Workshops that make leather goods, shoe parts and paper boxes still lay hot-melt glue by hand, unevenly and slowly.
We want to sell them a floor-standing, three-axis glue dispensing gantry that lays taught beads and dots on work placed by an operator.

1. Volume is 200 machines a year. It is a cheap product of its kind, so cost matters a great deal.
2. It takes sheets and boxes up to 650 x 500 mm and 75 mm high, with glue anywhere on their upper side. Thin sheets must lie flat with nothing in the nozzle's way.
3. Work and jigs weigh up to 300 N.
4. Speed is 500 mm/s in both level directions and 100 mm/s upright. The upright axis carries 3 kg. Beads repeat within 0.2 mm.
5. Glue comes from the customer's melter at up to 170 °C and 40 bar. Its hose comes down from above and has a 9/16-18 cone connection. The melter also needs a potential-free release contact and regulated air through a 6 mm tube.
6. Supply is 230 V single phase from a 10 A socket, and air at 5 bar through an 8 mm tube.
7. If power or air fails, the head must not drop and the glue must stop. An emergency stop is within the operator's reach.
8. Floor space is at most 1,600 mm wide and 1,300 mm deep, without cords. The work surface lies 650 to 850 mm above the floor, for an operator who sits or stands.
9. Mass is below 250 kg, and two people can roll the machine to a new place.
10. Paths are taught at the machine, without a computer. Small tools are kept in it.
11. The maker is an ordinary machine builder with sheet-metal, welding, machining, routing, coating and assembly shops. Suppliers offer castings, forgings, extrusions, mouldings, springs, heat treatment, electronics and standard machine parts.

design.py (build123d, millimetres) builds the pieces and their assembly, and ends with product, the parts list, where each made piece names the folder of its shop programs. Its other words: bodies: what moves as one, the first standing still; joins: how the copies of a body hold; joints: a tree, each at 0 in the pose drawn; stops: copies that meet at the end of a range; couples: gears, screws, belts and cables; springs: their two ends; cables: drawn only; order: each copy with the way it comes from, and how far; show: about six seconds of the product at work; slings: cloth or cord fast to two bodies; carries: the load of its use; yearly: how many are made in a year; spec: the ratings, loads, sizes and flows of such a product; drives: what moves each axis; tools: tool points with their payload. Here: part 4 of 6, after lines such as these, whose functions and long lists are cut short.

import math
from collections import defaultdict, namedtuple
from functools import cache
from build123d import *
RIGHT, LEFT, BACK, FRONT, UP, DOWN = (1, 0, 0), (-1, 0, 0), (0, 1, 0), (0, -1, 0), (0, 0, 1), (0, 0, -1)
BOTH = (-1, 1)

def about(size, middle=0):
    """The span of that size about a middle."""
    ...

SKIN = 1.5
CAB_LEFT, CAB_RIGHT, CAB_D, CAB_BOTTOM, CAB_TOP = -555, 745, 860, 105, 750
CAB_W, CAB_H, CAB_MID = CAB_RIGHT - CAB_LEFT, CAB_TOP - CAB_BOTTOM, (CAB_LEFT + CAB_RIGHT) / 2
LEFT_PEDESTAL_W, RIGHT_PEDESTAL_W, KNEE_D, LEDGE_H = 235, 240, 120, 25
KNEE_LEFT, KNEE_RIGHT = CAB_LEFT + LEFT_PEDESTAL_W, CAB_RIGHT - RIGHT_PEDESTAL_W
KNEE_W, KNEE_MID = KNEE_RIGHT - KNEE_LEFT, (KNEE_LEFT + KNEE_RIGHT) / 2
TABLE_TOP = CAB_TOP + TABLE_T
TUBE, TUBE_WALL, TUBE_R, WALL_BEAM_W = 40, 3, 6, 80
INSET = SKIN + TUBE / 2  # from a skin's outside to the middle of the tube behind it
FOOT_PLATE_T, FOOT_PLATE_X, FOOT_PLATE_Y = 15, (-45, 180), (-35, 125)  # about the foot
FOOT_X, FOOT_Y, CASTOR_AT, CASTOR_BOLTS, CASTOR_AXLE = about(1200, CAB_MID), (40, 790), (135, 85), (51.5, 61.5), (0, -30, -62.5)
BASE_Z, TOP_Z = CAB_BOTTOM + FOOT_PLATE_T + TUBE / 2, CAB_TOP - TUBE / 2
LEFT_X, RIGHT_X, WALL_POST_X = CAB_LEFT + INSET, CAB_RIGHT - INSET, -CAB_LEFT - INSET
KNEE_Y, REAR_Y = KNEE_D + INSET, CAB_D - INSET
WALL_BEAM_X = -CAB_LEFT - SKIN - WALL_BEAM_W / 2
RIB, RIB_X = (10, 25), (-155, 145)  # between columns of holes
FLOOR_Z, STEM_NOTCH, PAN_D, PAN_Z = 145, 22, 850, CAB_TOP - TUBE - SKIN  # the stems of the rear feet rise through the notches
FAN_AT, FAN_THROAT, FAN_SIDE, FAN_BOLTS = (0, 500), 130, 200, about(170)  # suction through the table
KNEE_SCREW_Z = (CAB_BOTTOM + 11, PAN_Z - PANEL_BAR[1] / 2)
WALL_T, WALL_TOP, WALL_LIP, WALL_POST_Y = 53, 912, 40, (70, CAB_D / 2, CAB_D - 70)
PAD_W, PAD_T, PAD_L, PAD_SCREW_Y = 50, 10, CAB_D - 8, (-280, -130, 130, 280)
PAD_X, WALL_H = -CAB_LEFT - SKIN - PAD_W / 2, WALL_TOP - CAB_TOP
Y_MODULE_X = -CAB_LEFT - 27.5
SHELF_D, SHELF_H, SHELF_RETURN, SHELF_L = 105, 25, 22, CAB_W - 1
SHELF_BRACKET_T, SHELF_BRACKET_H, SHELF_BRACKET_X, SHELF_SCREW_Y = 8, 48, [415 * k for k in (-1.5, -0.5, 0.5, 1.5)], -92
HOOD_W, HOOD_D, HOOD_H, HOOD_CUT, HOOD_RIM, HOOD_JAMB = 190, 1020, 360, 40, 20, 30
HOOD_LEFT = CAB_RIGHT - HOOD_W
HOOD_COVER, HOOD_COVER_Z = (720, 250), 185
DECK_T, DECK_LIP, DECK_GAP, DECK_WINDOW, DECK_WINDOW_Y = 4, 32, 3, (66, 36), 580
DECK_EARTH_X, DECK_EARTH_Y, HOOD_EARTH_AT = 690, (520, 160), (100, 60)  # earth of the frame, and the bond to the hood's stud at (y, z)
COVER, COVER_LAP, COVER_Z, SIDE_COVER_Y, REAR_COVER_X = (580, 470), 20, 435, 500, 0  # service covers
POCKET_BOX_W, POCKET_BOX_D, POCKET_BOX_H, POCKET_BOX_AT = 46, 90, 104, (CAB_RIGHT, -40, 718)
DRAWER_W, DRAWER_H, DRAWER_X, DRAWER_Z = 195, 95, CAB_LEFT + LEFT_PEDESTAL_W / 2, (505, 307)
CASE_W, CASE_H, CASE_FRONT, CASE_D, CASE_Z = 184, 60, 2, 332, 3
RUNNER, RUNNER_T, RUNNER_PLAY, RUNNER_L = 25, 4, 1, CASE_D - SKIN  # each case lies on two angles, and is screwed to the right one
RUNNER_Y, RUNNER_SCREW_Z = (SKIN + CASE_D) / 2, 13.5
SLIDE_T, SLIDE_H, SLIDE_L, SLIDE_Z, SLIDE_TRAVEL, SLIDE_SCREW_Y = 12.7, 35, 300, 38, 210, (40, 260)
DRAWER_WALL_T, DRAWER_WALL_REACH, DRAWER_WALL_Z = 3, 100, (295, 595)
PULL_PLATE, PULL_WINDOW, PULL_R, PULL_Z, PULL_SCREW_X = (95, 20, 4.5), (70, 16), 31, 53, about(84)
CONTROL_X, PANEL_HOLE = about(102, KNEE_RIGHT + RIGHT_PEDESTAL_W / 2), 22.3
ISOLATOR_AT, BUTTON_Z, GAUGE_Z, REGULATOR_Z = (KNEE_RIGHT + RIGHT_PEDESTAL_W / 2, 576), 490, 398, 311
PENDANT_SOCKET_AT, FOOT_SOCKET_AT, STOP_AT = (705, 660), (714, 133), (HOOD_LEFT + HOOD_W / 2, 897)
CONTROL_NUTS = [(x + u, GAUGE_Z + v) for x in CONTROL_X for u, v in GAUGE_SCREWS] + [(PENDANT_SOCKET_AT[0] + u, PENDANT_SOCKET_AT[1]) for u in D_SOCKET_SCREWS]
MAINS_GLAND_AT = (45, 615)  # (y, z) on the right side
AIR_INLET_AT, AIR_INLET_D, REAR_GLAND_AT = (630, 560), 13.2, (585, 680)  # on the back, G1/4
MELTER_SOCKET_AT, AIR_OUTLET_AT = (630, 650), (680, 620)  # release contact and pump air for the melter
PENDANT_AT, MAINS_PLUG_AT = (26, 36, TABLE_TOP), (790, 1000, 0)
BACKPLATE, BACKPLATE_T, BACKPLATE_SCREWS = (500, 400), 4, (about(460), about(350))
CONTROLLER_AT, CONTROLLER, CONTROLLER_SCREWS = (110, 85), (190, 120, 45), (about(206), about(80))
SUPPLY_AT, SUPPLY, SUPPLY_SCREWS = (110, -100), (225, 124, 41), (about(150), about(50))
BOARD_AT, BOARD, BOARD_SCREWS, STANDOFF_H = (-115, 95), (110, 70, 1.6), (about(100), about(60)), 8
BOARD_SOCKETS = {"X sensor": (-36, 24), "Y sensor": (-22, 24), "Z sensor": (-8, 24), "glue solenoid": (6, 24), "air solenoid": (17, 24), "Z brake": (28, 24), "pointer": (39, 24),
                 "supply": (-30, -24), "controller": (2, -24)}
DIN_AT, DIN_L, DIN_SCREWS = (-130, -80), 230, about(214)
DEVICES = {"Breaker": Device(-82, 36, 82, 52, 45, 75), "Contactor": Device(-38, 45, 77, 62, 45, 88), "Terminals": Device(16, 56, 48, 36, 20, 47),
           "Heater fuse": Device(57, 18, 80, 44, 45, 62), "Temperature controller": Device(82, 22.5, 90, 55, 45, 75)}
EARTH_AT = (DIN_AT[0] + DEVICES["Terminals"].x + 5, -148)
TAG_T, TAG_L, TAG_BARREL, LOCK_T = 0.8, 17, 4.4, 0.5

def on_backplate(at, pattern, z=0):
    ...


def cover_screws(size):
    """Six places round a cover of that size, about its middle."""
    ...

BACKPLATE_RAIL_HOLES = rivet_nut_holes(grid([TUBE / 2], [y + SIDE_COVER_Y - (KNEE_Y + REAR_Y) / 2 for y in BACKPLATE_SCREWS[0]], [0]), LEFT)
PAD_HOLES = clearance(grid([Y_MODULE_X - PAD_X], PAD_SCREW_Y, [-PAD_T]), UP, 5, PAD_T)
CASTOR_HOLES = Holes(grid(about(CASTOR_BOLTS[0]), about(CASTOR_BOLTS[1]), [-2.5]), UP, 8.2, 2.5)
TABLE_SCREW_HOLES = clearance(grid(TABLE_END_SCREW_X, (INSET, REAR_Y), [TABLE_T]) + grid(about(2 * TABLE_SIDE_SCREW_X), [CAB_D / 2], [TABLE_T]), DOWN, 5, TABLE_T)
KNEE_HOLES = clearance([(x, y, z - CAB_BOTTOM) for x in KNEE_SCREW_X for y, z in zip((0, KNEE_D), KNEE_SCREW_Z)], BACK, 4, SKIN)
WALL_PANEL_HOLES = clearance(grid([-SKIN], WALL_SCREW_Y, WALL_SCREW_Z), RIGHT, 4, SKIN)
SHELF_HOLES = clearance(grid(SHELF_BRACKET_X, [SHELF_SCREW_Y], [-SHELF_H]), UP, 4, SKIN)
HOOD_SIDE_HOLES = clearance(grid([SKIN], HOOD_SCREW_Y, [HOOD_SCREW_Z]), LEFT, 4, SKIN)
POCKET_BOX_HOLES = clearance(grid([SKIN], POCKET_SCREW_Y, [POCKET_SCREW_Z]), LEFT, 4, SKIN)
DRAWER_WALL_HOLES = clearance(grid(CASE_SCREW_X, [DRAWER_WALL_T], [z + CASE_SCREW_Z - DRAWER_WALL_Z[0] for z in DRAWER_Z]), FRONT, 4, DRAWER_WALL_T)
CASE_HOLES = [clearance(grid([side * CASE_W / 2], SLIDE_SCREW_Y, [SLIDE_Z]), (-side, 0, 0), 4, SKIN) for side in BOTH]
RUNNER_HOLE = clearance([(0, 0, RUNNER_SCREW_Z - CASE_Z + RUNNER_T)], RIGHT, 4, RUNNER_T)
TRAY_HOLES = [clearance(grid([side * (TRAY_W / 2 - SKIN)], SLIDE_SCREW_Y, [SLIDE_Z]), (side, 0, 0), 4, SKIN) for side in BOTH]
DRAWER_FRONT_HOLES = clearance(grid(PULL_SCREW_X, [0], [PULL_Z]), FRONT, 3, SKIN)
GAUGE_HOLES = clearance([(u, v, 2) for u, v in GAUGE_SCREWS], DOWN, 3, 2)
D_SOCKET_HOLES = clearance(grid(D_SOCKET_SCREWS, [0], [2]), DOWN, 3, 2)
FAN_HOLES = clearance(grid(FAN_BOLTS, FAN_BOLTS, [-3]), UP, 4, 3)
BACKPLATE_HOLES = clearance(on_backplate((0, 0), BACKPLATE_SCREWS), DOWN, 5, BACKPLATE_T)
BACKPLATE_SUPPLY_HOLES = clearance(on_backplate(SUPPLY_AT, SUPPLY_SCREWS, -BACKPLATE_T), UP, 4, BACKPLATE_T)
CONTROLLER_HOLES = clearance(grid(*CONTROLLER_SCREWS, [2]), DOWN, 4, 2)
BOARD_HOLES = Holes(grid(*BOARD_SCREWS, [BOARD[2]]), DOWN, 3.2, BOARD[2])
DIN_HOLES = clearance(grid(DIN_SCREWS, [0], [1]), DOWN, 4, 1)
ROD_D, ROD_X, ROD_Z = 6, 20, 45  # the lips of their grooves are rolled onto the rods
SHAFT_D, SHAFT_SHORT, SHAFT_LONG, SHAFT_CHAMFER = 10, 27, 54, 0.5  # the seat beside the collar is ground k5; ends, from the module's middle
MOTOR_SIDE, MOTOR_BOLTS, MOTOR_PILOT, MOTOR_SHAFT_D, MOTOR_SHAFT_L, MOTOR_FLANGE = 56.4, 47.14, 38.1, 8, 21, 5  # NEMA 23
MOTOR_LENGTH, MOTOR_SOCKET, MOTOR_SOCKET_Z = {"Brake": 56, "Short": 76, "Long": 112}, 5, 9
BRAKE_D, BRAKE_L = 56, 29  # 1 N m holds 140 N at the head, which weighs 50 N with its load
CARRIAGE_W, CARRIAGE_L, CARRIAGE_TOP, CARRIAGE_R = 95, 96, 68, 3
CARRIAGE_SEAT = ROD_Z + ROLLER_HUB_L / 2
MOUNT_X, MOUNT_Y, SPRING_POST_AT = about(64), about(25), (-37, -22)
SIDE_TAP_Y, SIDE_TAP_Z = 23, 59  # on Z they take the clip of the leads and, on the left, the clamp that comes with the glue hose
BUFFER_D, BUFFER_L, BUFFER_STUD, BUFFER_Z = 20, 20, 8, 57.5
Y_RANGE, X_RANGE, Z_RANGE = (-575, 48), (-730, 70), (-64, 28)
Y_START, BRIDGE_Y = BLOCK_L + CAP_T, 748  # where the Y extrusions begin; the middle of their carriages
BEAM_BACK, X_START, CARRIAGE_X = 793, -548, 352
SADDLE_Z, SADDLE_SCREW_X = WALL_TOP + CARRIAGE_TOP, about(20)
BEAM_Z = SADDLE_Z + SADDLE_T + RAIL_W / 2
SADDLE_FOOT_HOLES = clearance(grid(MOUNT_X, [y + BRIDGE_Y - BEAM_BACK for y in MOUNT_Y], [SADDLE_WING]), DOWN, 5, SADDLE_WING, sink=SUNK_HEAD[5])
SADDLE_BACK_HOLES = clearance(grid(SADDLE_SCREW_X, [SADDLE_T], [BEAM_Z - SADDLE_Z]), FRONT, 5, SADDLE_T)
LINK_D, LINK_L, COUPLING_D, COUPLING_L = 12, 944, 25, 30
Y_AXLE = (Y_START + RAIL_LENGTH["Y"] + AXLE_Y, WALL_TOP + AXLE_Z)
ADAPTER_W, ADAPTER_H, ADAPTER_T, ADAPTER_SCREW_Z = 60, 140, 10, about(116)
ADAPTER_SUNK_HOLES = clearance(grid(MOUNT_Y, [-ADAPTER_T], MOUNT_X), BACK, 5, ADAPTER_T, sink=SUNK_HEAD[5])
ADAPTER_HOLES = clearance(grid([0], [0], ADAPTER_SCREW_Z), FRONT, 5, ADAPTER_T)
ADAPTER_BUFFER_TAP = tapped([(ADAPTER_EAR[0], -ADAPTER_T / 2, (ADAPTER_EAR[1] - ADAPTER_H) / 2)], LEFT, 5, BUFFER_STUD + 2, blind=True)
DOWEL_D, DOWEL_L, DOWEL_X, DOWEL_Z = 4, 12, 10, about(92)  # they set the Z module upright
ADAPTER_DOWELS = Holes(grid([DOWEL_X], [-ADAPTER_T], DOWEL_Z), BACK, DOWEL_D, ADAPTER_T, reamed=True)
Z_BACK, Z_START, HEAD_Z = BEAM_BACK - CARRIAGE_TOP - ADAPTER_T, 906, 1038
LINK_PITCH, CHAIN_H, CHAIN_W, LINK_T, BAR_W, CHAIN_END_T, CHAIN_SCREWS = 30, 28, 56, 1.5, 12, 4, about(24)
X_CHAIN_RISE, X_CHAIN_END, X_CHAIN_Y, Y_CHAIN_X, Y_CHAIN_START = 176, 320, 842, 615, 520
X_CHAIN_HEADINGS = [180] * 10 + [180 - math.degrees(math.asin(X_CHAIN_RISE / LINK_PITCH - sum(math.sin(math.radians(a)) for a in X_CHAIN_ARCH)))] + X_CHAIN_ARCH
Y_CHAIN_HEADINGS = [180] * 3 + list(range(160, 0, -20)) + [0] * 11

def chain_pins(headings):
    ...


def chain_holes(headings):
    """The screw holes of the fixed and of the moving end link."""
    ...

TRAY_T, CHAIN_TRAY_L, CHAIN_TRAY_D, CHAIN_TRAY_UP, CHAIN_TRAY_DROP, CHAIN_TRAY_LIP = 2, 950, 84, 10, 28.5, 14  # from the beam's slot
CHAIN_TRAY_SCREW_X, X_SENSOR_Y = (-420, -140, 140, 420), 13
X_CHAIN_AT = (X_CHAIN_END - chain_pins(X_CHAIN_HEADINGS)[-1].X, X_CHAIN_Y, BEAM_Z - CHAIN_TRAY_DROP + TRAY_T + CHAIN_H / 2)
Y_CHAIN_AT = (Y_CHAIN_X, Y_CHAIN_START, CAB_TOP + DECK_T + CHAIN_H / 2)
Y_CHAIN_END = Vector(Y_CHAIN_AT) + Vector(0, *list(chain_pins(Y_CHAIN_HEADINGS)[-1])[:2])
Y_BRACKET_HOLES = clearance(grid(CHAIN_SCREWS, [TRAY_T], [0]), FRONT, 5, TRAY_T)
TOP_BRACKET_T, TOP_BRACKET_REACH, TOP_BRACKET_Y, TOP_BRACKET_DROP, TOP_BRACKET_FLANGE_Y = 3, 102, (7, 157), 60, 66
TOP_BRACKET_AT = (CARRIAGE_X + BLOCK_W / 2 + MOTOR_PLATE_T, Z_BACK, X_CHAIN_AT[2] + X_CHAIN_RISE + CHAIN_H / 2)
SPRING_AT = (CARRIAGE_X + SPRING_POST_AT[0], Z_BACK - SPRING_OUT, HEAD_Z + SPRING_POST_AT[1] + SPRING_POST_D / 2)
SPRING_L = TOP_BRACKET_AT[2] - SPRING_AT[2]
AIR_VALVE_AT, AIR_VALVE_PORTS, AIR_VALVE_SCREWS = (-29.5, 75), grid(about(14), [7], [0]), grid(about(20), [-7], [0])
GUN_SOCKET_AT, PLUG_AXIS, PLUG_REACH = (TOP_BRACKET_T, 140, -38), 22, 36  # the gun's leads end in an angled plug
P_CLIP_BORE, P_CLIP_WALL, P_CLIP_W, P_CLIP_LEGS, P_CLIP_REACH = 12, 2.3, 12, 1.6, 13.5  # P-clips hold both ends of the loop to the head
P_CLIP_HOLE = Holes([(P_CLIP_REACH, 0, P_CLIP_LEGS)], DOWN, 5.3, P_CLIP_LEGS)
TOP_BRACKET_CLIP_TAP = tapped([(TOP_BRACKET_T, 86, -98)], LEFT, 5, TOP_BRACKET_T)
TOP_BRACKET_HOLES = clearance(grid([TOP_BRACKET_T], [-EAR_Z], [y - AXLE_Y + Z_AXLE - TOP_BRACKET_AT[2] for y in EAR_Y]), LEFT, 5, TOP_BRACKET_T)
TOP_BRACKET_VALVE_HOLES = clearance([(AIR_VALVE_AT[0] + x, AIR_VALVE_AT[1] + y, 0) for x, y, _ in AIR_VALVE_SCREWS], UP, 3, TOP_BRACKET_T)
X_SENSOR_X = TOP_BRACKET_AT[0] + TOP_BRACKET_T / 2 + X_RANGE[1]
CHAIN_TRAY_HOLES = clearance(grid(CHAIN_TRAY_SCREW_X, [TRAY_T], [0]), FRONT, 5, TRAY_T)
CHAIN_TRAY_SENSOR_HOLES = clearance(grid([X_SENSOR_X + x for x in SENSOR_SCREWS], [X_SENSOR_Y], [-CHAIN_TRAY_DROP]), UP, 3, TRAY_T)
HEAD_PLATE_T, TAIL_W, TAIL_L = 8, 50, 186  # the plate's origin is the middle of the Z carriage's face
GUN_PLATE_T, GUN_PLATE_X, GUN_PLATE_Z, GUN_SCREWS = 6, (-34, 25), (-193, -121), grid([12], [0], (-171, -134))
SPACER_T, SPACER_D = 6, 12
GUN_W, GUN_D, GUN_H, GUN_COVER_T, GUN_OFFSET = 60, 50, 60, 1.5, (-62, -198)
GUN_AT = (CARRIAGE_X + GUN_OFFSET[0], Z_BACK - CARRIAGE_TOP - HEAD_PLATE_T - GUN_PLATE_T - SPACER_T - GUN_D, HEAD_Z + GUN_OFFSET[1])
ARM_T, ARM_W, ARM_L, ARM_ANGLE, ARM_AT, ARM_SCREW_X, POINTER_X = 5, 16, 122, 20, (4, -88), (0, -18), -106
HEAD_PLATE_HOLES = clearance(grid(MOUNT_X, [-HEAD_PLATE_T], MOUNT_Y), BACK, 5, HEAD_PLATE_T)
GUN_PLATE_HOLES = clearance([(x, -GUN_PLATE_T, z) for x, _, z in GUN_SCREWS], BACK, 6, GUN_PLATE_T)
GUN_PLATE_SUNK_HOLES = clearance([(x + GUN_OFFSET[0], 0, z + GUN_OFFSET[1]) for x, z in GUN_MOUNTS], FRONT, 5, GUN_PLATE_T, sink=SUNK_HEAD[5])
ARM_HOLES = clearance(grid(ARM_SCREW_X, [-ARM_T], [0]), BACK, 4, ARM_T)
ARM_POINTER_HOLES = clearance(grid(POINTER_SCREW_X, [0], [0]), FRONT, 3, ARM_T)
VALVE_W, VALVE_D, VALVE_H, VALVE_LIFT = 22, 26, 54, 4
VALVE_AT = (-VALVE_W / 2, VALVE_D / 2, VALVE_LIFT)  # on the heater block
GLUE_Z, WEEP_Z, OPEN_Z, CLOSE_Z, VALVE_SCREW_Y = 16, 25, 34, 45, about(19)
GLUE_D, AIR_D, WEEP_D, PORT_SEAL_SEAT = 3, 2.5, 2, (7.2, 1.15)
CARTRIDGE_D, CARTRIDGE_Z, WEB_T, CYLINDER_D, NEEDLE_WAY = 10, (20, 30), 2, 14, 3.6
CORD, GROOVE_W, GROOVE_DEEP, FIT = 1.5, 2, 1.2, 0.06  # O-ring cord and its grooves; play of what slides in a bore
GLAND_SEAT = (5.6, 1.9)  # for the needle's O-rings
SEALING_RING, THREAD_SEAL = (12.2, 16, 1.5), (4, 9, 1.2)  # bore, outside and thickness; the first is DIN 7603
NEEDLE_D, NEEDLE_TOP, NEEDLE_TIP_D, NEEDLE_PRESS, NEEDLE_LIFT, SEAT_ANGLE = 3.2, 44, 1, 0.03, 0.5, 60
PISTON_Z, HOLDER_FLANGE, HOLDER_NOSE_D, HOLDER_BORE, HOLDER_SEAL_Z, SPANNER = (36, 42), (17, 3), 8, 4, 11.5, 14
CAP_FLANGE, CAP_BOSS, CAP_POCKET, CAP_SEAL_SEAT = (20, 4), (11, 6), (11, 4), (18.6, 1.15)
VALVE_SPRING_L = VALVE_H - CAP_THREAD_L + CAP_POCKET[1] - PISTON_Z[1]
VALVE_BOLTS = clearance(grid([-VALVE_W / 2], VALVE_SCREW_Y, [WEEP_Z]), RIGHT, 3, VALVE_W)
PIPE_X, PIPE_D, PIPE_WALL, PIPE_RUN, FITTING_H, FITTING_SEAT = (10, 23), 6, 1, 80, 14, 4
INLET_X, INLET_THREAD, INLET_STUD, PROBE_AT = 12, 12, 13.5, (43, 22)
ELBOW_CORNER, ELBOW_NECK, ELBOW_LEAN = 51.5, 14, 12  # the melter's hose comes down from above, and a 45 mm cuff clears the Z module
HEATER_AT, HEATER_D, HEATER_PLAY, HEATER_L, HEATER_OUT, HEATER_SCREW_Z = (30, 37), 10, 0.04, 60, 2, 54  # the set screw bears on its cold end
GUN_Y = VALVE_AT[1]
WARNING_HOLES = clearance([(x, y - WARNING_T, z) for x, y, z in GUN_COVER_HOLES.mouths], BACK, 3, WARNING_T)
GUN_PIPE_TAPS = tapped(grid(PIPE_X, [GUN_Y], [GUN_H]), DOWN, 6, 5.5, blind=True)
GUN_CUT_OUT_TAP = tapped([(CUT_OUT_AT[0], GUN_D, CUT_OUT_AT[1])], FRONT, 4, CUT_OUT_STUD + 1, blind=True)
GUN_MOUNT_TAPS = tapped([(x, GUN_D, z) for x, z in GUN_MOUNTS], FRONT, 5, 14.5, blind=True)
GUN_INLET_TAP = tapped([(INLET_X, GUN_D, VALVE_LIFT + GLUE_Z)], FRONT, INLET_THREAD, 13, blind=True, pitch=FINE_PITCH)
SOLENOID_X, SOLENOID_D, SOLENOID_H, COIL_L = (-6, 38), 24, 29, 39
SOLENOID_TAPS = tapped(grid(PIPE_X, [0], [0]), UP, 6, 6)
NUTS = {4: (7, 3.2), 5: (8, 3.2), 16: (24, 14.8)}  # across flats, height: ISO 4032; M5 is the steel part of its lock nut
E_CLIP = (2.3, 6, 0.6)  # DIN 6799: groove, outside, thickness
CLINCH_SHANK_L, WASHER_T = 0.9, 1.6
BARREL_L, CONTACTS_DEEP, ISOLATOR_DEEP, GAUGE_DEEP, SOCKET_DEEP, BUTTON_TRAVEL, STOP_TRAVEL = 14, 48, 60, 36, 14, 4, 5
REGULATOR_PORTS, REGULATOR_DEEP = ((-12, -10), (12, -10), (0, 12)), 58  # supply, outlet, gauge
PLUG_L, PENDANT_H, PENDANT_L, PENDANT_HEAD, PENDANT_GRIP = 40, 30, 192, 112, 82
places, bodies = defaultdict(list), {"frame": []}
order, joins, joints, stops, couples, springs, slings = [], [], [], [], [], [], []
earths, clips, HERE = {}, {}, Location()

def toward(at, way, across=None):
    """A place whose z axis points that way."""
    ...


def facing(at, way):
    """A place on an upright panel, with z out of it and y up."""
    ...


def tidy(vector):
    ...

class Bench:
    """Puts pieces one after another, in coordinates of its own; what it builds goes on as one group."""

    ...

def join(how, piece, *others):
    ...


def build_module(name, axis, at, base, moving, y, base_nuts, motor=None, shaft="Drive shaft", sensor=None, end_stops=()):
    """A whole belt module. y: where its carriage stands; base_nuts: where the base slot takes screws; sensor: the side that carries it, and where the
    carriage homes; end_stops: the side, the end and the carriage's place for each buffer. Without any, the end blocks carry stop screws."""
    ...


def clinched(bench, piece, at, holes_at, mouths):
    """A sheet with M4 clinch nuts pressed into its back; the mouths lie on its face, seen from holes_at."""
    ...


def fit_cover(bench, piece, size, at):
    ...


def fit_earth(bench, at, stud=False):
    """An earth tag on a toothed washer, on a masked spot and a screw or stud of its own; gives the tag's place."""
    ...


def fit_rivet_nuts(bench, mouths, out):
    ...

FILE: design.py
def build_frame(shop):
    """The weldment: base, posts, top frame, skins, walls and deck; its rivet nuts are set after coating."""
    base_y = (KNEE_Y + REAR_Y) / 2
    front = shop.put("Base rail", Pos(CAB_MID, KNEE_Y, BASE_Z))
    ties = [shop.weld("Base tie", Pos(x, base_y, BASE_Z), BACK, 50, front) for x in (LEFT_X, RIGHT_X)]
    rear = shop.weld("Base rail", Pos(CAB_MID, REAR_Y, BASE_Z), BACK, 50, *ties)
    for i, x in enumerate(FOOT_X):
        for j, y in enumerate(FOOT_Y):
            shop.weld("Foot plate", Pos(x, y, CAB_BOTTOM + FOOT_PLATE_T / 2) * Rot(180 * j, 180 * i, 0), DOWN, 30, (front, rear)[j], ties[i])
    shop.weld("Floor", Pos(CAB_MID, base_y, FLOOR_Z), UP, 50, front, rear, *ties)
    post_z = (BASE_Z + TOP_Z) / 2
    drawer_post = shop.weld("Post", Pos(LEFT_X, CASE_D + DRAWER_WALL_T + TUBE / 2, post_z), UP, 50, ties[0])
    drawer_wall = shop.weld("Drawer wall", Pos(DRAWER_X, CASE_D, DRAWER_WALL_Z[0]), FRONT, 50, drawer_post)
    runners = [shop.weld("Drawer runner", runner_place(side, z), FRONT, 50, drawer_wall) for z in DRAWER_Z for side in BOTH]
    front_posts = [shop.weld("Post", Pos(x, KNEE_Y, post_z), UP, 50, front) for x in (WALL_POST_X, RIGHT_X)]
    rear_posts = [shop.weld("Post", Pos(x, REAR_Y, post_z), UP, 50, rear) for x in (WALL_POST_X, RIGHT_X, LEFT_X)]
    rails = [shop.weld("Backplate rail", Pos(WALL_POST_X, base_y, COVER_Z + z), RIGHT, 50, front_posts[0], rear_posts[0]) for z in BACKPLATE_SCREWS[1]]
    top_rear = shop.weld("Top rail", Pos(CAB_MID, REAR_Y, TOP_Z), UP, 50, *rear_posts)
    beams = [shop.weld("Wall beam", Rot(0, 0, turn) * Pos(WALL_BEAM_X, math.cos(math.radians(turn)) * CAB_D / 2, TOP_Z), UP, 50, top_rear, post)
             for turn, post in ((180, drawer_post), (0, front_posts[0]))]
    tie = shop.weld("Top tie", Pos(RIGHT_X, CAB_D / 2, TOP_Z), UP, 50, top_rear, front_posts[1])
    top_front = shop.weld("Top rail", Pos(CAB_MID, INSET, TOP_Z), UP, 50, tie, *beams)
    for x in RIB_X:
        shop.weld("Table rib", Pos(x, CAB_D / 2, CAB_TOP), UP, 50, top_front, top_rear)
    unit, pan = clinched(shop, "Suction pan", Pos(0, CAB_D / 2, PAN_Z), toward((*FAN_AT, PAN_Z), DOWN), FAN_HOLES.mouths)
    shop.mount(unit, None, 0, path=[[0, 0, -10], [0, -900, 0]])
    join("weld", pan, top_front, top_rear, *beams)
    left = shop.weld("Left pedestal", Pos(CAB_LEFT, 0, CAB_BOTTOM), FRONT, 900, ties[0], beams[0], top_front, *runners)
    unit, right = clinched(shop, "Right pedestal", Pos(KNEE_RIGHT, 0, CAB_BOTTOM), SIDE_COVER_AT, cover_screws(COVER))
    join("press", right, *unit.several("Clinch nut M3", [toward((x, SKIN, z), BACK) for x, z in CONTROL_NUTS], BACK, 10))
    shop.mount(unit, None, 0, path=[[0, -4, 0], [3, 0, 0], [0, -900, 0]])
    join("weld", right, ties[1], tie, top_front)
    unit, back = clinched(shop, "Rear skin", Pos(CAB_MID, CAB_D, CAB_BOTTOM), REAR_COVER_AT, cover_screws(COVER))
    shop.mount(unit, BACK, 50)
    join("weld", back, rear, top_rear)
    apron = shop.weld("Apron", Pos(KNEE_MID, 0, CAB_TOP), FRONT, 30, top_front)
    shop.weld("Panel bar", Pos(KNEE_MID, SKIN, KNEE_SCREW_Z[0]), FRONT, 30, left, right)
    shop.weld("Panel bar", Pos(KNEE_MID, KNEE_D + SKIN, KNEE_SCREW_Z[1]), DOWN, 30, pan)
    for x, skin in zip(SHELF_BRACKET_X, (left, apron, apron, right)):
        shop.weld("Shelf bracket", Pos(CAB_MID + x, 0, TABLE_TOP), FRONT, 30, skin)
    for side, beam in zip(BOTH, beams):
        wall = shop.moved(wall_place(side))
        posts = [shop.weld("Wall post", Pos(side * WALL_POST_X, y, CAB_TOP + (WALL_H - PAD_T) / 2), UP, 30, beam) for y in WALL_POST_Y]
        pad = wall.weld("Rail pad", Pos(WALL_T - SKIN - PAD_W / 2, 0, WALL_H), UP, 30, *posts)
        wall.weld("Wall skin", HERE, UP, WALL_H + 10, pad, *posts)
    shop.weld("Deck", Pos(HOOD_LEFT + DECK_GAP, 0, CAB_TOP), UP, 50, top_front, top_rear, tie)
    under_table = [top_front, top_rear, top_front, top_rear, *beams]
    fit_rivet_nuts(shop, [((x, y, CAB_TOP), copy) for (x, y, _), copy in zip(TABLE_SCREW_HOLES.mouths, under_table)], UP)
    fit_rivet_nuts(shop, [(Vector(m) + (WALL_POST_X, base_y, COVER_Z + z), rail) for z, rail in zip(BACKPLATE_SCREWS[1], rails) for m in BACKPLATE_RAIL_HOLES.mouths], RIGHT)


def wall_place(side):
    return Pos(side * (-CAB_LEFT - WALL_T), CAB_D / 2, CAB_TOP) * Rot(0, 0, 180 * (side < 0))


def runner_place(side, z):
    return Pos(DRAWER_X + side * (CASE_W / 2 + RUNNER_T + RUNNER_PLAY * (side < 0)), RUNNER_Y, z + CASE_Z - RUNNER_T) * Rot(0, 0, 180 * (side > 0))


def fit_feet(shop):
    for i, x in enumerate(FOOT_X):
        for j, y in enumerate(FOOT_Y):
            foot = shop.aside(f"foot {2 * i + j + 1}", Pos(x, y, 0))
            foot.put("Foot")
            foot.put("Nut M16", Pos(0, 0, CAB_BOTTOM - NUTS[16][1]), UP, 60)
            shop.mount(foot, DOWN, 40)
            castor = shop.moved(Pos(x + (1 - 2 * i) * CASTOR_AT[0], y + (1 - 2 * j) * CASTOR_AT[1], CAB_BOTTOM) * Rot(0, 0, 180 * j))
            castor.step([castor.place("Castor fork"), castor.place("Castor wheel", toward(CASTOR_AXLE, RIGHT))], DOWN, 30)
            castor.screws("Cap screw M8x16", CASTOR_HOLES, then=[(0, 0, -80)])


def fit_electrics(shop):
    fan_at = Pos(*FAN_AT, PAN_Z)
    shop.put("Fan", fan_at, path=[[0, 0, -150], [0, 500, 0]])
    shop.screws("Button screw M4x8", FAN_HOLES, fan_at, then=[(0, 0, -130), (0, 500, 0)])
    plate = shop.aside("backplate", BACKPLATE_AT)
    plate.put("Backplate")
    plate.put("Power supply", Pos(SUPPLY_AT), UP, 40)
    plate.screws("Button screw M4x8", BACKPLATE_SUPPLY_HOLES)
    plate.put("Controller", Pos(CONTROLLER_AT), UP, 50)
    plate.screws("Button screw M4x6", CONTROLLER_HOLES, Pos(CONTROLLER_AT))
    plate.several("Standoff", [Pos(at) for at in on_backplate(BOARD_AT, BOARD_SCREWS)], UP, 15)
    plate.put("Valve board", Pos(*BOARD_AT, STANDOFF_H), UP, 20)
    plate.screws("Button screw M3x6", BOARD_HOLES, Pos(*BOARD_AT, STANDOFF_H))
    rail = plate.put("DIN rail", Pos(DIN_AT), UP, 20)
    plate.screws("Button screw M4x6", DIN_HOLES, Pos(DIN_AT))
    for name, device in DEVICES.items():
        join("snap", plate.put(name, Pos(DIN_AT) * Pos(device.x, 0), UP, 20), rail)
    earths["backplate"] = fit_earth(plate, Pos(EARTH_AT) * Rot(0, 0, 90))
    shop.mount(plate, RIGHT, 250)
    shop.screws("Button screw M5x16", BACKPLATE_HOLES, BACKPLATE_AT)
    for name, y, turn in zip(("frame", "deck"), DECK_EARTH_Y, (90, -90)):
        earths[name] = fit_earth(shop, Pos(DECK_EARTH_X, y, CAB_TOP + DECK_T) * Rot(0, 0, turn))


def on_front(bench, x, z):
    return bench.moved(facing((x, 0, z), FRONT))


def from_inside(panel, names, back):
    """Pieces that reach the back of a panel through the side opening."""
    first = Vector(panel.way((0, 0, -back)))
    x, y, z = Vector(CAB_RIGHT - 110, SIDE_COVER_Y, COVER_Z) - panel.at.position - first
    panel.step(names, None, 0, path=[tidy(move) for move in (first, (x, 0, 0), (0, 0, z), (0, y, 0), (300, 0, 0)) if any(move)])


def fit_switch(panel, name, fixed, moving, kind, travel):
    """The front of a 22 mm control."""
    parts = [panel.place(fixed)] + [panel.place(piece, HERE, name) for piece in moving]
    panel.step(parts, UP, 30)
    panel.joint(name, kind, name, (0, 0, 0), DOWN, range=[0, travel], holds_by=parts[:2])


def fit_through(panel, piece, nut):
    panel.put(piece, HERE, UP, 30)
    from_inside(panel, [panel.place(nut)], 70)


def fit_controls(shop):
    fit_through(on_front(shop, *FOOT_SOCKET_AT), "Round socket", "Panel nut")
    fit_through(shop.moved(facing((CAB_RIGHT, *MAINS_GLAND_AT), RIGHT)), "Gland", "Gland nut")
    for x, name in zip(CONTROL_X, ("Start", "Stop")):
        button, gauge, regulator = [on_front(shop, x, z) for z in (BUTTON_Z, GAUGE_Z, REGULATOR_Z)]
        fit_switch(button, name.lower() + " button", name + " button bezel", [name + " button cap"], "slide", BUTTON_TRAVEL)
        from_inside(button, [button.place(name + " button contacts")], 200)
        case, dial, hand, glass = parts = [gauge.place("Gauge " + part) for part in ("case", "dial", "hand", "glass")]
        gauge.step(parts, UP, 50)
        join("press", case, dial, glass)
        join("press", dial, hand)
        gauge.screws("Button screw M3x6", GAUGE_HOLES)
        from_inside(regulator, [regulator.place("Regulator body"), regulator.place("Regulator knob")], 220)
        regulator.put("Regulator ring", HERE, UP, 50)
    isolator, socket = on_front(shop, *ISOLATOR_AT), on_front(shop, *PENDANT_SOCKET_AT)
    fit_switch(isolator, "isolator", "Isolator plate", ["Isolator knob"], "hinge", 90)
    from_inside(isolator, [isolator.place("Isolator body")], 200)
    socket.put("Pendant socket", HERE, UP, 20)
    socket.screws("Button screw M3x6", D_SOCKET_HOLES)
    back = [shop.moved(facing((x, CAB_D, z), BACK)) for x, z in (MELTER_SOCKET_AT, AIR_OUTLET_AT, REAR_GLAND_AT, AIR_INLET_AT)]
    fit_through(back[0], "Melter socket", "Panel nut")
    fit_through(back[1], "Air outlet", "Panel nut")
    fit_through(back[2], "Gland", "Gland nut")
    from_inside(back[3], [back[3].place("Air filter")], 120)
    back[3].put("Air inlet", HERE, UP, 20)
    shop.put("Grommet", Pos(Y_CHAIN_X, DECK_WINDOW_Y, CAB_TOP), UP, 15)


def fit_drawer(shop, name, z, pull_turn):
    """A drawer in its case goes in as a cassette."""
    drawer = shop.aside(name, Pos(DRAWER_X, 0, z))
    moving = drawer.moved(body=name)
    tray = moving.put("Drawer tray")
    moving.weld("Drawer front", HERE, FRONT, 20, tray)
    pull = moving.moved(facing((0, -SKIN, PULL_Z), FRONT))
    pivot = (0, 0, PULL_PLATE[2] / 2)
    parts = [pull.place("Pull plate"), pull.place("Pull ring", Pos(pivot) * Rot(0, pull_turn, 0) * Pos(-Vector(pivot)), name + " pull")]
    pull.step(parts, UP, 45)
    moving.screws("Button screw M3x5", DRAWER_FRONT_HOLES)
    for side, holes in zip(BOTH, TRAY_HOLES):
        slide = Pos(side * (CASE_W / 2 - SKIN), 0, SLIDE_Z) * Rot(0, 180 * (side > 0), 0)
        rails = [drawer.place("Slide outer rail", slide), moving.place("Slide inner rail", slide)]
        drawer.step(rails, (side, 0, 0), 20)
        moving.screws("Button screw M4x6", holes)
    drawer.put("Drawer case", HERE, DOWN, 70)
    for holes in CASE_HOLES:
        drawer.screws("Button screw M4x6", holes)
    shop.mount(drawer, FRONT, CASE_D + 20)
    shop.screws("Tapping screw 4.2x9.5", RUNNER_HOLE, runner_place(1, z), then=[(150, 0, 0), (0, -300, 0)])
    drawer.joint(name, "slide", name, (0, 0, SLIDE_Z), FRONT, range=[0, SLIDE_TRAVEL], holds_by=rails)
    pull.joint(name + " pull", "hinge", name + " pull", pivot, BACK, range=[-pull_turn, 180 - pull_turn], holds_by=parts)


def o_rings(bench, bore, *ats, come=UP, travel=10):
    return bench.several(f"O-ring {bore}", ats, come, travel)


def build_valve(gun):
    valve = gun.aside("valve", Pos(VALVE_AT))
    (low, high), inset = CARTRIDGE_Z, GLAND_SEAT[1] / 2
    body = valve.put("Valve body")
    cartridge = valve.aside("seal cartridge")
    cartridge.put("Seal cartridge")
    for z, way in ((low, -1), (high, 1)):
        o_rings(cartridge, 3, Pos(0, 0, z - way * inset), come=(0, 0, way))
        o_rings(cartridge, 7, Pos(0, 0, z - way * GROOVE_W), come=(0, 0, way))
    valve.mount(cartridge, DOWN, high + 5)
    holder = valve.aside("nozzle holder")
    holder.put("Nozzle holder")
    o_rings(holder, 7, Pos(0, 0, HOLDER_SEAL_Z), travel=15)
    nozzle = holder.put("Nozzle", HERE, DOWN, 10)
    valve.mount(holder, DOWN, low + 5)
    plunger = valve.aside("plunger", body="needle")
    needle = plunger.put("Needle")
    piston = plunger.put("Piston", HERE, UP, 15)
    join("press", piston, needle)
    for z in (PISTON_Z[0] - E_CLIP[2], PISTON_Z[1]):
        join("snap", plunger.put("E-clip", Pos(0, 0, z), RIGHT, 10), needle)
    o_rings(plunger, 11, Pos(0, 0, sum(PISTON_Z) / 2))
    valve.mount(plunger, UP, VALVE_H + 5)
    spring = valve.put("Valve spring", Pos(0, 0, PISTON_Z[1]), UP, 20)
    o_rings(valve, 16, Pos(0, 0, VALVE_H - CAP_SEAL_SEAT[1] / 2))
    valve.put("Valve cap", HERE, UP, 15)
    stroke = valve.put("Set screw M4x25", Pos(0, 0, NEEDLE_TOP + NEEDLE_LIFT + 25), UP, 30)
    cap_top = VALVE_H + CAP_FLANGE[1] + CAP_BOSS[1]
    valve.put("Thread seal", Pos(0, 0, cap_top), UP, 10)
    valve.put("Nut M4", Pos(0, 0, cap_top + THREAD_SEAL[2]), UP, 10)  # it locks the stroke screw while a key holds that
    o_rings(valve, 4, *[toward((VALVE_W / 2 - PORT_SEAL_SEAT[1] / 2, 0, z), RIGHT) for z in (GLUE_Z, OPEN_Z, CLOSE_Z)], come=RIGHT)
    gun.mount(valve, LEFT, 30)
    gun.screws("Cap screw M3x30", VALVE_BOLTS, Pos(VALVE_AT))
    valve.joint("needle", "slide", "needle", (0, 0, PISTON_Z[0]), UP, range=[0, NEEDLE_LIFT])
    stops.extend([{"joint": "needle", "at": 0, "between": [needle, nozzle]}, {"joint": "needle", "at": NEEDLE_LIFT, "between": [needle, stroke]}])
    springs.append({"copy": spring, "from": ["needle", valve.point((0, 0, PISTON_Z[1]))], "to": ["head", valve.point((0, 0, PISTON_Z[1] + VALVE_SPRING_L))]})
    return [body, piston]

def build_gun(head):
    """The heater block with all that it carries, on its plate."""
    gun = Bench("gun", "head", Pos(GUN_AT))
    gun.put("Heater block")
    gun.put("Heater", Pos(*HEATER_AT, GUN_H), UP, HEATER_L + 5)
    gun.put("Set screw M4x8", toward((HEATER_AT[0] - (HEATER_D - HEATER_PLAY) / 2 - 8, HEATER_AT[1], HEATER_SCREW_Z), LEFT), LEFT, HEATER_AT[0])
    gun.put("Cut out", facing(GUN_CUT_OUT_TAP.mouths[0], BACK), BACK, 10)
    gun.put("Probe", Pos(*PROBE_AT, GUN_H), UP, 15)
    inlet = gun.moved(facing(GUN_INLET_TAP.mouths[0], BACK))
    inlet.put("Sealing ring", HERE, UP, 5)
    inlet.put("Glue inlet", Pos(0, 0, SEALING_RING[2]), UP, 40)
    inlet.put("Glue elbow", Pos(0, 0, SEALING_RING[2]) * Rot(0, 0, -ELBOW_LEAN), UP, 20)
    cylinder = build_valve(gun)
    gun.put("Heater cover", HERE, FRONT, 10)
    gun.put("Burn warning", HERE, FRONT, 10)
    gun.screws("Button screw M3x6", WARNING_HOLES)
    lower = gun.several("Pipe fitting", [Pos(at) for at in GUN_PIPE_TAPS.mouths], UP, 10)
    pipes = gun.several("Air pipe", [Pos(at) * Pos(0, 0, FITTING_SEAT) for at in GUN_PIPE_TAPS.mouths], UP, 15)
    solenoid = gun.aside("solenoid", Pos(0, GUN_Y, GUN_H + PIPE_RUN))
    solenoid.step([solenoid.place("Solenoid body"), solenoid.place("Solenoid coil")] + [solenoid.place("Silencer", Pos(x, -5, SOLENOID_H)) for x in about(30, sum(SOLENOID_X) / 2)], None, 0)
    upper = solenoid.several("Pipe fitting", [toward(at, DOWN, RIGHT) for at in SOLENOID_TAPS.mouths], DOWN, 10)
    gun.mount(solenoid, UP, 20)
    for fitting, pipe in zip(lower + upper, pipes * 2):
        join("crimp", fitting, pipe)
    gun.several("Heat break", [toward(at, BACK) for at in GUN_MOUNT_TAPS.mouths], BACK, 10)
    plate_at = Pos(-GUN_OFFSET[0], GUN_D + SPACER_T + GUN_PLATE_T, -GUN_OFFSET[1])
    gun.put("Gun plate", plate_at, BACK, 10)
    gun.screws("Sunk screw M5x25", GUN_PLATE_SUNK_HOLES, plate_at)
    head.mount(gun, FRONT, 40)
    gun_plate = head.moved(Pos(0, -HEAD_PLATE_T, 0))
    gun_plate.several("Washer", [toward(at, FRONT) for at in GUN_PLATE_HOLES.mouths], FRONT, 60)
    gun_plate.screws("Button screw M6x14", GUN_PLATE_HOLES, lift=WASHER_T)
    return cylinder


def fit_head(shop):
    head = shop.moved(Pos(CARRIAGE_X, Z_BACK - CARRIAGE_TOP, HEAD_Z), "head")
    head.put("Head plate", HERE, FRONT, 20)
    head.screws("Cap screw M5x16", HEAD_PLATE_HOLES)
    arm = head.aside("pointer arm", POINTER_ARM_AT)
    arm.put("Pointer arm")
    arm.put("Pointer", Pos(POINTER_X, -ARM_T, 0), FRONT, 20)
    arm.screws("Button screw M3x10", ARM_POINTER_HOLES)
    head.mount(arm, FRONT, 20)
    head.screws("Button screw M4x12", ARM_HOLES, POINTER_ARM_AT)
    return build_gun(head)


def fit_clip(bench, screw_at, to_screw):
    """A P-clip on a face that looks to the right; gives the middle of its loop."""
    at = toward(screw_at, RIGHT, to_screw) * Pos(-P_CLIP_REACH, 0, 0)
    bench.put("Cable clip", at, RIGHT, 20)
    bench.screws("Button screw M5x8", P_CLIP_HOLE, at)
    return (bench.at * at * Pos(0, 0, P_CLIP_BORE / 2 + P_CLIP_WALL)).position


def fit_chain(shop, piece, at, headings, come, ends):
    """Its ends are bolted with lock nuts, or screwed into the deck."""
    chain, sheet = shop.put(piece, at, come, 80, ends[0]), {"bridge": TRAY_T, "carriage": TOP_BRACKET_T}
    for holes, body in zip(chain_holes(headings), ends):
        shop.screws("Button screw M4x12" if body in sheet else "Button screw M4x8", holes, at, body=body)
        if body in sheet:
            shop.moved(at).several("Lock nut M4", [toward(Vector(m) + Vector(holes.way) * (CHAIN_END_T + sheet[body]), holes.way) for m in holes.mouths], holes.way, 10, body)
    slings.append([chain, *ends])


def build_gantry(shop):
    """The three axes, from the walls up; gives the fixed and the moving part of each drive."""
    nuts = [CAB_D / 2 + y - Y_START for y in PAD_SCREW_Y]
    at, y = [Pos(side * Y_MODULE_X, Y_START, WALL_TOP) for side in BOTH], BRIDGE_Y - Y_START
    shop.joint("y", "slide", "bridge", (0, BRIDGE_Y, WALL_TOP + ROD_Z), BACK, range=list(Y_RANGE))
    left = build_module("Left Y", "Y", at[0], "frame", "bridge", y, nuts, end_stops=[(-1, 1, y + Y_RANGE[1])])
    right = build_module("Right Y", "Y", at[1], "frame", "bridge", y, nuts, "Long motor", "Through shaft", (-1, y + Y_RANGE[1]), [(1, end, y + limit) for end, limit in zip(BOTH, Y_RANGE)])
    pads = [wall_place(side) * Pos(WALL_T - SKIN - PAD_W / 2, 0, WALL_H) for side in BOTH]
    shop.mount(left.bench, UP, 80)
    shop.screws("Cap screw M5x16", PAD_HOLES, pads[0], then=[(120, 0, 0)])
    link, hubs = shop.moved(Pos(0, *Y_AXLE), "Y drive shaft"), [toward((side * (Y_MODULE_X - SHAFT_LONG), 0, 0), (-side, 0, 0), BACK) for side in BOTH]
    parts = [link.put(piece, place, RIGHT, 30) for piece, place in (("Coupling", hubs[0]), ("Link shaft", toward((-LINK_L / 2, 0, 0), RIGHT)), ("Coupling", hubs[1]))]
    join("clamp", parts[0], left.shaft, parts[1])
    join("clamp", parts[2], right.shaft, parts[1])
    shop.mount(right.bench, RIGHT, 130)
    shop.screws("Cap screw M5x16", PAD_HOLES, pads[1], then=[(-120, 0, 0)])

    bridge, saddles = shop.moved(body="bridge"), [Pos(side * Y_MODULE_X, BEAM_BACK, SADDLE_Z) for side in BOTH]
    bridge.joint("x", "slide", "carriage", (CARRIAGE_X, BEAM_BACK - ROD_Z, BEAM_Z), RIGHT, range=list(X_RANGE))
    for saddle in saddles:
        bridge.put("Saddle", saddle, UP, 30)
        bridge.screws("Sunk screw M5x12", SADDLE_FOOT_HOLES, saddle)
    nuts = [side * Y_MODULE_X + x for side in BOTH for x in SADDLE_SCREW_X] + list(CHAIN_TRAY_SCREW_X) + [Y_CHAIN_X + x for x in CHAIN_SCREWS]
    beam = build_module("X", "X", toward((X_START, BEAM_BACK, BEAM_Z), FRONT, DOWN), "bridge", "carriage", CARRIAGE_X - X_START, [x - X_START for x in nuts], "Short motor",
                        end_stops=[(1, -1, CARRIAGE_X - X_START + X_RANGE[0])])
    bridge.mount(beam.bench, UP, 120)
    for saddle in saddles:
        bridge.screws("Cap screw M5x16", SADDLE_BACK_HOLES, saddle)

    carriage = shop.moved(Pos(CARRIAGE_X, BEAM_BACK - CARRIAGE_TOP, BEAM_Z), "carriage")
    carriage.joint("z", "slide", "head", (0, -ADAPTER_T - ROD_Z, HEAD_Z - BEAM_Z), UP, range=list(Z_RANGE))
    plate = carriage.aside("adapter")
    adapter = plate.put("Adapter")
    join("press", adapter, *plate.several("Dowel", [toward(Vector(at) - (0, DOWEL_L / 2, 0), BACK) for at in ADAPTER_DOWELS.mouths], FRONT, DOWEL_L))
    buffer = plate.put("Buffer", toward(ADAPTER_BUFFER_TAP.mouths[0], RIGHT), RIGHT, BUFFER_STUD + 2)
    carriage.mount(plate, FRONT, 20)
    carriage.screws("Sunk screw M5x25", ADAPTER_SUNK_HOLES)
    y = HEAD_Z - Z_START
    lift = build_module("Z", "Z", toward((CARRIAGE_X, Z_BACK, Z_START), FRONT, RIGHT), "carriage", "head", y, [BEAM_Z + z - Z_START for z in ADAPTER_SCREW_Z], "Brake motor",
                        sensor=(1, y + Z_RANGE[1]))
    lift.bench.put("Spring post", Pos(0, y, 0) * toward((*SPRING_POST_AT, CARRIAGE_SEAT), DOWN), DOWN, 15, "head")
    carriage.mount(lift.bench, FRONT, 100)
    carriage.screws("Cap screw M5x16", ADAPTER_HOLES, then=[(0, 100, 0)])
    for joint, ends, module in (("y", Y_RANGE, right), ("y", Y_RANGE[1:], left), ("x", X_RANGE[:1], beam), ("z", Z_RANGE, lift)):
        stops.extend({"joint": joint, "at": end, "between": [module.carriage, stop]} for end, stop in zip(ends, module.stops))
    stops.append({"joint": "x", "at": X_RANGE[1], "between": [right.carriage, buffer]})

    tray = bridge.aside("chain tray", Pos(0, BEAM_BACK, BEAM_Z))
    tray.put("Chain tray")
    tray.put("Home sensor", Pos(X_SENSOR_X, X_SENSOR_Y, TRAY_T - CHAIN_TRAY_DROP), UP, 40)
    tray.screws("Button screw M3x8", CHAIN_TRAY_SENSOR_HOLES)
    bridge.mount(tray, BACK, 20)
    bridge.screws("Button screw M5x8", CHAIN_TRAY_HOLES, tray.at)
    bridge.put("Y chain bracket", Pos(Y_CHAIN_X, BEAM_BACK, BEAM_Z), BACK, 80)
    bridge.screws("Button screw M5x8", Y_BRACKET_HOLES, Pos(Y_CHAIN_X, BEAM_BACK, BEAM_Z))
    top = Bench("top bracket", "carriage", Pos(TOP_BRACKET_AT))
    top.put("Top bracket")
    top.step([top.place(piece, Pos(*AIR_VALVE_AT, TOP_BRACKET_T)) for piece in ("Air valve", "Air valve nut", "Air valve plug")], UP, 20)
    top.screws("Button screw M3x8", TOP_BRACKET_VALVE_HOLES)
    socket = top.moved(facing(GUN_SOCKET_AT, RIGHT))
    socket.put("Gun socket", HERE, UP, 30)
    socket.put("Gun socket nut", Pos(0, 0, SKIN - TOP_BRACKET_T), DOWN, 20)
    shop.mount(top, UP, 200)
    shop.screws("Button screw M5x8", TOP_BRACKET_HOLES, top.at, body="carriage")
    spring = shop.put("Balance spring", Pos(SPRING_AT), LEFT, 30, "carriage")
    springs.append({"copy": spring, "from": ["head", list(SPRING_AT)], "to": ["carriage", tidy(Vector(SPRING_AT) + (0, 0, SPRING_L))]})
    cylinder = fit_head(shop)
    shop.put("Gun plug", socket.at, RIGHT, 20, "carriage")
    clips["carriage"] = fit_clip(shop.moved(top.at, "carriage"), TOP_BRACKET_CLIP_TAP.mouths[0], UP)
    clips["head"] = fit_clip(shop.moved(body="head"), (CARRIAGE_X + CARRIAGE_W / 2, Z_BACK - SIDE_TAP_Z, HEAD_Z - SIDE_TAP_Y), FRONT)
    fit_chain(shop, "Y chain", Y_CHAIN_PLACE, Y_CHAIN_HEADINGS, RIGHT, ("frame", "bridge"))
    fit_chain(shop, "X chain", Pos(X_CHAIN_AT), X_CHAIN_HEADINGS, UP, ("bridge", "carriage"))
    return {"y": right.motor, "x": beam.motor, "z": lift.motor, "needle": cylinder}


def fit_hood(shop):
    hood, side = clinched(shop, "Hood side", Pos(CAB_RIGHT - SKIN, 0, CAB_TOP), HOOD_COVER_AT, cover_screws(HOOD_COVER))
    stud_at = facing((CAB_RIGHT, HOOD_EARTH_AT[0], CAB_TOP + HOOD_EARTH_AT[1]), LEFT)
    join("press", hood.put("Clinch stud", stud_at, RIGHT, 15), side)
    wrap = hood.weld("Hood wrap", Pos(HOOD_LEFT + HOOD_W / 2, 0, CAB_TOP), LEFT, 20, side)
    hood.weld("Hood rim", Pos(HOOD_LEFT, 0, CAB_TOP), LEFT, 20, wrap)
    fit_switch(on_front(hood, *STOP_AT), "emergency stop", "Stop collar", ["Stop head", "Stop centre"], "slide", STOP_TRAVEL)
    on_front(hood, *STOP_AT).put("Stop contacts", HERE, DOWN, 60)
    earths["hood"] = fit_earth(hood, stud_at * Pos(0, 0, SKIN) * Rot(0, 0, 180), stud=True)
    shop.mount(hood, UP, HOOD_H + 20)
    shop.screws("Button screw M4x6", HOOD_SIDE_HOLES, Pos(CAB_RIGHT - SKIN, 0, CAB_TOP))
    fit_cover(shop, "Hood cover", HOOD_COVER, HOOD_COVER_AT)
    pocket = shop.aside("pocket", Pos(POCKET_BOX_AT))
    back = pocket.put("Pocket back")
    for piece in ("Pocket front", "Pocket wrap"):
        pocket.weld(piece, HERE, RIGHT, 50, back)
    shop.mount(pocket, RIGHT, 20)
    shop.screws("Tapping screw 4.2x9.5", POCKET_BOX_HOLES, pocket.at)


def fit_panels(shop):
    for side in BOTH:
        wall = shop.moved(wall_place(side))
        wall.put("Wall panel", HERE, LEFT, 40)
        wall.screws("Tapping screw 4.2x9.5", WALL_PANEL_HOLES)
    shop.screws("Button screw M5x20", TABLE_SCREW_HOLES, Pos(0, 0, CAB_TOP))
    for name, z, turn in zip(("upper drawer", "lower drawer"), DRAWER_Z, (0, 180)):
        fit_drawer(shop, name, z, turn)
    shop.screws("Tapping screw 4.2x9.5", DRAWER_WALL_HOLES, Pos(DRAWER_X, CASE_D, DRAWER_WALL_Z[0]), then=[(0, 60, 0), (400, 0, 0), (0, 520, 0)])
    shop.put("Knee panel", Pos(KNEE_MID, 0, CAB_BOTTOM), FRONT, KNEE_D + 20)
    shop.screws("Button screw M4x8", KNEE_HOLES, Pos(KNEE_MID, 0, CAB_BOTTOM))
    shelf = shop.aside("shelf", Pos(CAB_MID, 0, TABLE_TOP))
    top = shelf.put("Shelf")
    for side in BOTH:
        shelf.weld("Shelf end", Pos(side * (SHELF_L - SKIN) / 2, 0, 0), (side, 0, 0), 10, top)
    shop.mount(shelf, FRONT, SHELF_D + 20)
    shop.screws("Button screw M4x8", SHELF_HOLES, shelf.at)
    for at in (SIDE_COVER_AT, REAR_COVER_AT):
        fit_cover(shop, "Service cover", COVER, at)


def fit_pendant(shop, table):
    pendant = shop.aside("pendant", Pos(PENDANT_AT))
    parts = [pendant.place("Pendant " + part) for part in ("case", "screen", "keys")]
    pendant.step(parts, None, 0)
    # Both plugs are pushed in and held by their thumb screws
    join("press", pendant.put("Pendant plug", facing((0, 0, PENDANT_H / 2), FRONT), FRONT, 15), parts[0])
    shop.mount(pendant, UP, 40)
    join("rests", parts[0], table)
    join("press", on_front(shop, *PENDANT_SOCKET_AT).put("Pendant plug", Pos(0, 0, 2), UP, 15), "Pendant socket-1")
    shop.put("Mains plug", Pos(MAINS_PLUG_AT), UP, 40)


SIDE_COVER_AT, REAR_COVER_AT = facing((CAB_RIGHT, SIDE_COVER_Y, COVER_Z), RIGHT), facing((REAR_COVER_X, CAB_D, COVER_Z), BACK)
HOOD_COVER_AT = facing((CAB_RIGHT, HOOD_D / 2, CAB_TOP + HOOD_COVER_Z), RIGHT)
BACKPLATE_AT = facing((WALL_POST_X + TUBE / 2 + BACKPLATE_T, SIDE_COVER_Y, COVER_Z), RIGHT)
POINTER_ARM_AT = Pos(ARM_AT[0], -HEAD_PLATE_T, ARM_AT[1]) * Rot(0, -ARM_ANGLE, 0)
Y_CHAIN_PLACE = Pos(Y_CHAIN_AT) * Rot(0, 0, 90)

shop = Bench("machine", "frame")
build_frame(shop)
fit_feet(shop)
fit_controls(shop)
fit_electrics(shop)
table = shop.put("Table", Pos(0, 0, CAB_TOP), UP, 200)
motors = build_gantry(shop)
fit_panels(shop)
fit_hood(shop)
fit_pendant(shop, table)
order.extend(shop.steps)

# ---------------------------------------------------------------- leads and tubes

BEND = 3.2  # radius, in diameters
LANES = {"X sensor": 3, "pointer": 2.5, "Z motor": 6, "Z brake": 3.5, "valve air": 4, "glue solenoid": 3.5, "Z sensor": 3, "air solenoid": 3.5, "heater": 6, "probe": 3, "X motor": 6}
LOOP = {"heater": (6, 0), "cut-out in": (2, 70), "cut-out out": (2, 96), "valve air": (4, 146), "glue solenoid": (3.5, 208), "probe": (3, 284)}  # to the head: each one's diameter, and its angle in the P-clips
LANE_GAP, LEAD, TUBING, SILICONE, ORANGE = 0.4, "black rubber", "#202226 plastic", "#9a9da0 plastic", "#e0602a plastic"
LOOM_Z, DROP_X, OVER_BEAM_Z, NOOK_Y = 670, CARRIAGE_X + 6, 1090, Z_BACK - 6
EARTH, BRAID, cables = "#8fb020 plastic", "#8a4a3a plastic", []


def cable(d, finish, *runs):
    cables.append({"d": d, "finish": finish, "through": [point for run in runs for point in run]})


def bent(body, d, *corners):
    """Straight runs between corners."""
    corners = [Vector(corner) for corner in corners]
    ways = [(b - a).normalized() for a, b in zip(corners, corners[1:])]
    through = [(corners[0], ways[0])]
    for corner, a, b in zip(corners[1:], ways, ways[1:]):
        back = BEND * d * math.tan(math.radians(a.get_angle(b)) / 2)
        through += [(corner - a * back, a), (corner + b * back, b)]
    return [[body, tidy(at), tidy(way)] for at, way in through + [(corners[-1], ways[-1])]]


def hung(body, first, last, *points):
    """A smooth run through points, with its directions at both ends."""
    points = [Vector(point) for point in points]
    ways = [Vector(first)] + [(b - a).normalized() + (c - b).normalized() for a, b, c in zip(points, points[1:], points[2:])] + [Vector(last)]
    return [[body, tidy(at), tidy(way.normalized())] for at, way in zip(points, ways)]


def laid(d, *corners, finish=LEAD):
    cable(d, finish, bent("frame", d, *corners))


def in_chain(body, place, headings, side, links):
    pins = chain_pins(headings)
    middles = [((pins[k] + pins[k + 1]) / 2, Vector(RIGHT).rotate(Axis.Y, -headings[k])) for k in links]
    chain = Bench("chain", body, place)
    return [[body, chain.point((at.X, side, at.Y)), chain.way(way)] for at, way in middles]


def lane(name):
    """How far a lead lies from the chains' middle."""
    names = list(LANES)
    spans = [LANES[other] + LANE_GAP for other in names]
    k = names.index(name)
    return sum(spans[:k]) + spans[k] / 2 - sum(spans) / 2


def on_plate(u, v, w):
    return (BACKPLATE_AT * Pos(u, v, w)).position


def from_controller(u, z):
    at = on_plate(CONTROLLER_AT[0] + u, CONTROLLER_AT[1] + CONTROLLER[1] / 2 + 10, 18)
    return [at, (at.X, at.Y, z)]


def from_board(socket, x=605):
    at = on_plate(BOARD_AT[0] + BOARD_SOCKETS[socket][0], BOARD_AT[1] + BOARD_SOCKETS[socket][1], STANDOFF_H + BOARD[2])
    return [at, (x, at.Y, at.Z)]


def to_bridge(name, start, *corners):
    """From the cabinet up through the deck and the Y chain, then over more corners on the bridge."""
    d, x = LANES[name], Y_CHAIN_X + lane(name)
    rise = [(x, DECK_WINDOW_Y, Vector(start[-1]).Z), (x, DECK_WINDOW_Y, Y_CHAIN_AT[2]), (x, Y_CHAIN_START, Y_CHAIN_AT[2])]
    return (bent("frame", d, *start, *rise) + in_chain("frame", Y_CHAIN_PLACE, Y_CHAIN_HEADINGS, -lane(name), (2, 4, 6, 7, 9, 11))
            + bent("bridge", d, (x, Y_CHAIN_END.Y - LINK_PITCH, Y_CHAIN_END.Z), *corners))


def to_carriage(name, start, *corners):
    """On along the tray and through the X chain, then over more corners on the carriage; those given as (x, z) lie in the lead's lane."""
    x, y, z = Y_CHAIN_X + lane(name), X_CHAIN_Y + lane(name), X_CHAIN_AT[2] + X_CHAIN_RISE
    tray = to_bridge(name, start, (x, y, Y_CHAIN_END.Z), (x, y, X_CHAIN_AT[2]), (X_CHAIN_AT[0], y, X_CHAIN_AT[2]))
    corners = [corner if len(tuple(corner)) == 3 else (corner[0], y, corner[1]) for corner in corners]
    return (tray + in_chain("bridge", Pos(X_CHAIN_AT), X_CHAIN_HEADINGS, lane(name), (9, 11, 12, 14))
            + bent("carriage", LANES[name], (X_CHAIN_END - LINK_PITCH, y, z), *corners))


def in_bundle(name, through):
    """A lead's own line beside the middle line of the bundle."""
    d, angle = LOOP[name]
    u, v, _ = Vector((P_CLIP_BORE - d) / 2, 0).rotate(Axis.Z, angle)
    ups = [Vector(way).cross(Vector(RIGHT)).normalized() for _, _, way in through]
    return [[body, tidy(Vector(at) + up * v + up.cross(Vector(way)) * u), way] for (body, at, way), up in zip(through, ups)]


def to_head(name, finish, before, last, *points):
    """Through the carriage's clip, in a free arch to the head's clip, and on to its part. The arch is 200 long; the head's lowest place asks for 190."""
    first, second, half = clips["carriage"], clips["head"], P_CLIP_W / 2
    arch = hung("carriage", FRONT, DOWN, first - (0, half, 0), first + (9, -36, 13), second + (1, 52, 96), second + (1, 12, 80), second + (0, 0, half))
    clamped = in_bundle(name, arch[:-1] + [["head", *arch[-1][1:]], ["head", tidy(second - (0, 0, half)), list(DOWN)]])
    cable(LOOP[name][0], finish, before, clamped[:-1], hung("head", DOWN, last, clamped[-1][1], *points))


def from_plug(name):
    """From the cord grip of the gun's plug to the carriage's clip."""
    grip, clip = (places["Gun plug"][0] * Pos(0, -PLUG_REACH, PLUG_AXIS)).position, clips["carriage"]
    return in_bundle(name, bent("carriage", LOOP["heater"][0], grip, (grip.X, grip.Y, clip.Z), clip + (0, 14, 0), clip + (0, P_CLIP_W / 2, 0)))


def behind_clip(name):
    """Where that lead enters the carriage's clip."""
    return Vector(in_bundle(name, [["carriage", clips["carriage"] + (0, P_CLIP_W / 2, 0), FRONT]])[0][1])


def on_gun(*at):
    return Vector(GUN_AT) + Vector(at)


def board_lead(socket):
    at, out = from_board(socket)
    return [at, out, (out[0], out[1], LOOM_Z)]


def regulator_port(k, port):
    return CONTROL_X[k] + REGULATOR_PORTS[port][0], REGULATOR_DEEP, REGULATOR_Z + REGULATOR_PORTS[port][1]


def air_from(k):
    x, y, z = regulator_port(k, 1)
    return [(x, y, z), (x, 200, z), (x, 200, LOOM_Z + 15)]


def terminal(name, end, offset=0):
    """On the top (1) or the bottom (-1) of a device on the rail, and a corner beyond it."""
    at = on_plate(DIN_AT[0] + DEVICES[name].x + offset, DIN_AT[1] + end * DEVICES[name].long / 2, 30)
    return at, Vector(at.X, at.Y, COVER_Z + DIN_AT[1] + end * 70)


def from_thermostat(offset, z):
    at = terminal("Temperature controller", 1, offset)[0]
    return [at, (at.X, at.Y, z)]


def earth_wire(name):
    """Where the wire leaves that earth tag, and its way."""
    end = (earths[name] * Pos(TAG_L, 0, TAG_BARREL / 2)).position
    return end, (end - (earths[name] * Pos(0, 0, TAG_BARREL / 2)).position).normalized()


def motor_socket(piece):
    length = MOTOR_LENGTH[piece.split()[0]]
    return (places[piece][0] * Pos(0, -MOTOR_SIDE / 2 - MOTOR_SOCKET, MOTOR_SOCKET_Z - length)).position


CHAIN_OUT_Z = X_CHAIN_AT[2] + X_CHAIN_RISE
y_motor, x_motor, z_motor = [motor_socket(piece) for piece in ("Long motor", "Short motor", "Brake motor")]
brake = (places["Brake"][0] * Pos(0, -BRAKE_D / 2, -MOTOR_LENGTH["Brake"] - BRAKE_L / 2)).position
y_sensor, z_sensor, x_sensor = [(at * Pos(0, 0, 8)).position for at in places["Home sensor"]]
air_valve = Vector(TOP_BRACKET_AT) + (*AIR_VALVE_AT, TOP_BRACKET_T)
air_in, air_out = [air_valve + port - (0, 0, 10) for port in AIR_VALVE_PORTS]
gun_socket = (places["Gun socket"][0] * Pos(0, 0, -SOCKET_DEEP)).position
pointer = (places["Pointer"][0] * Pos(-11, -9, 0)).position
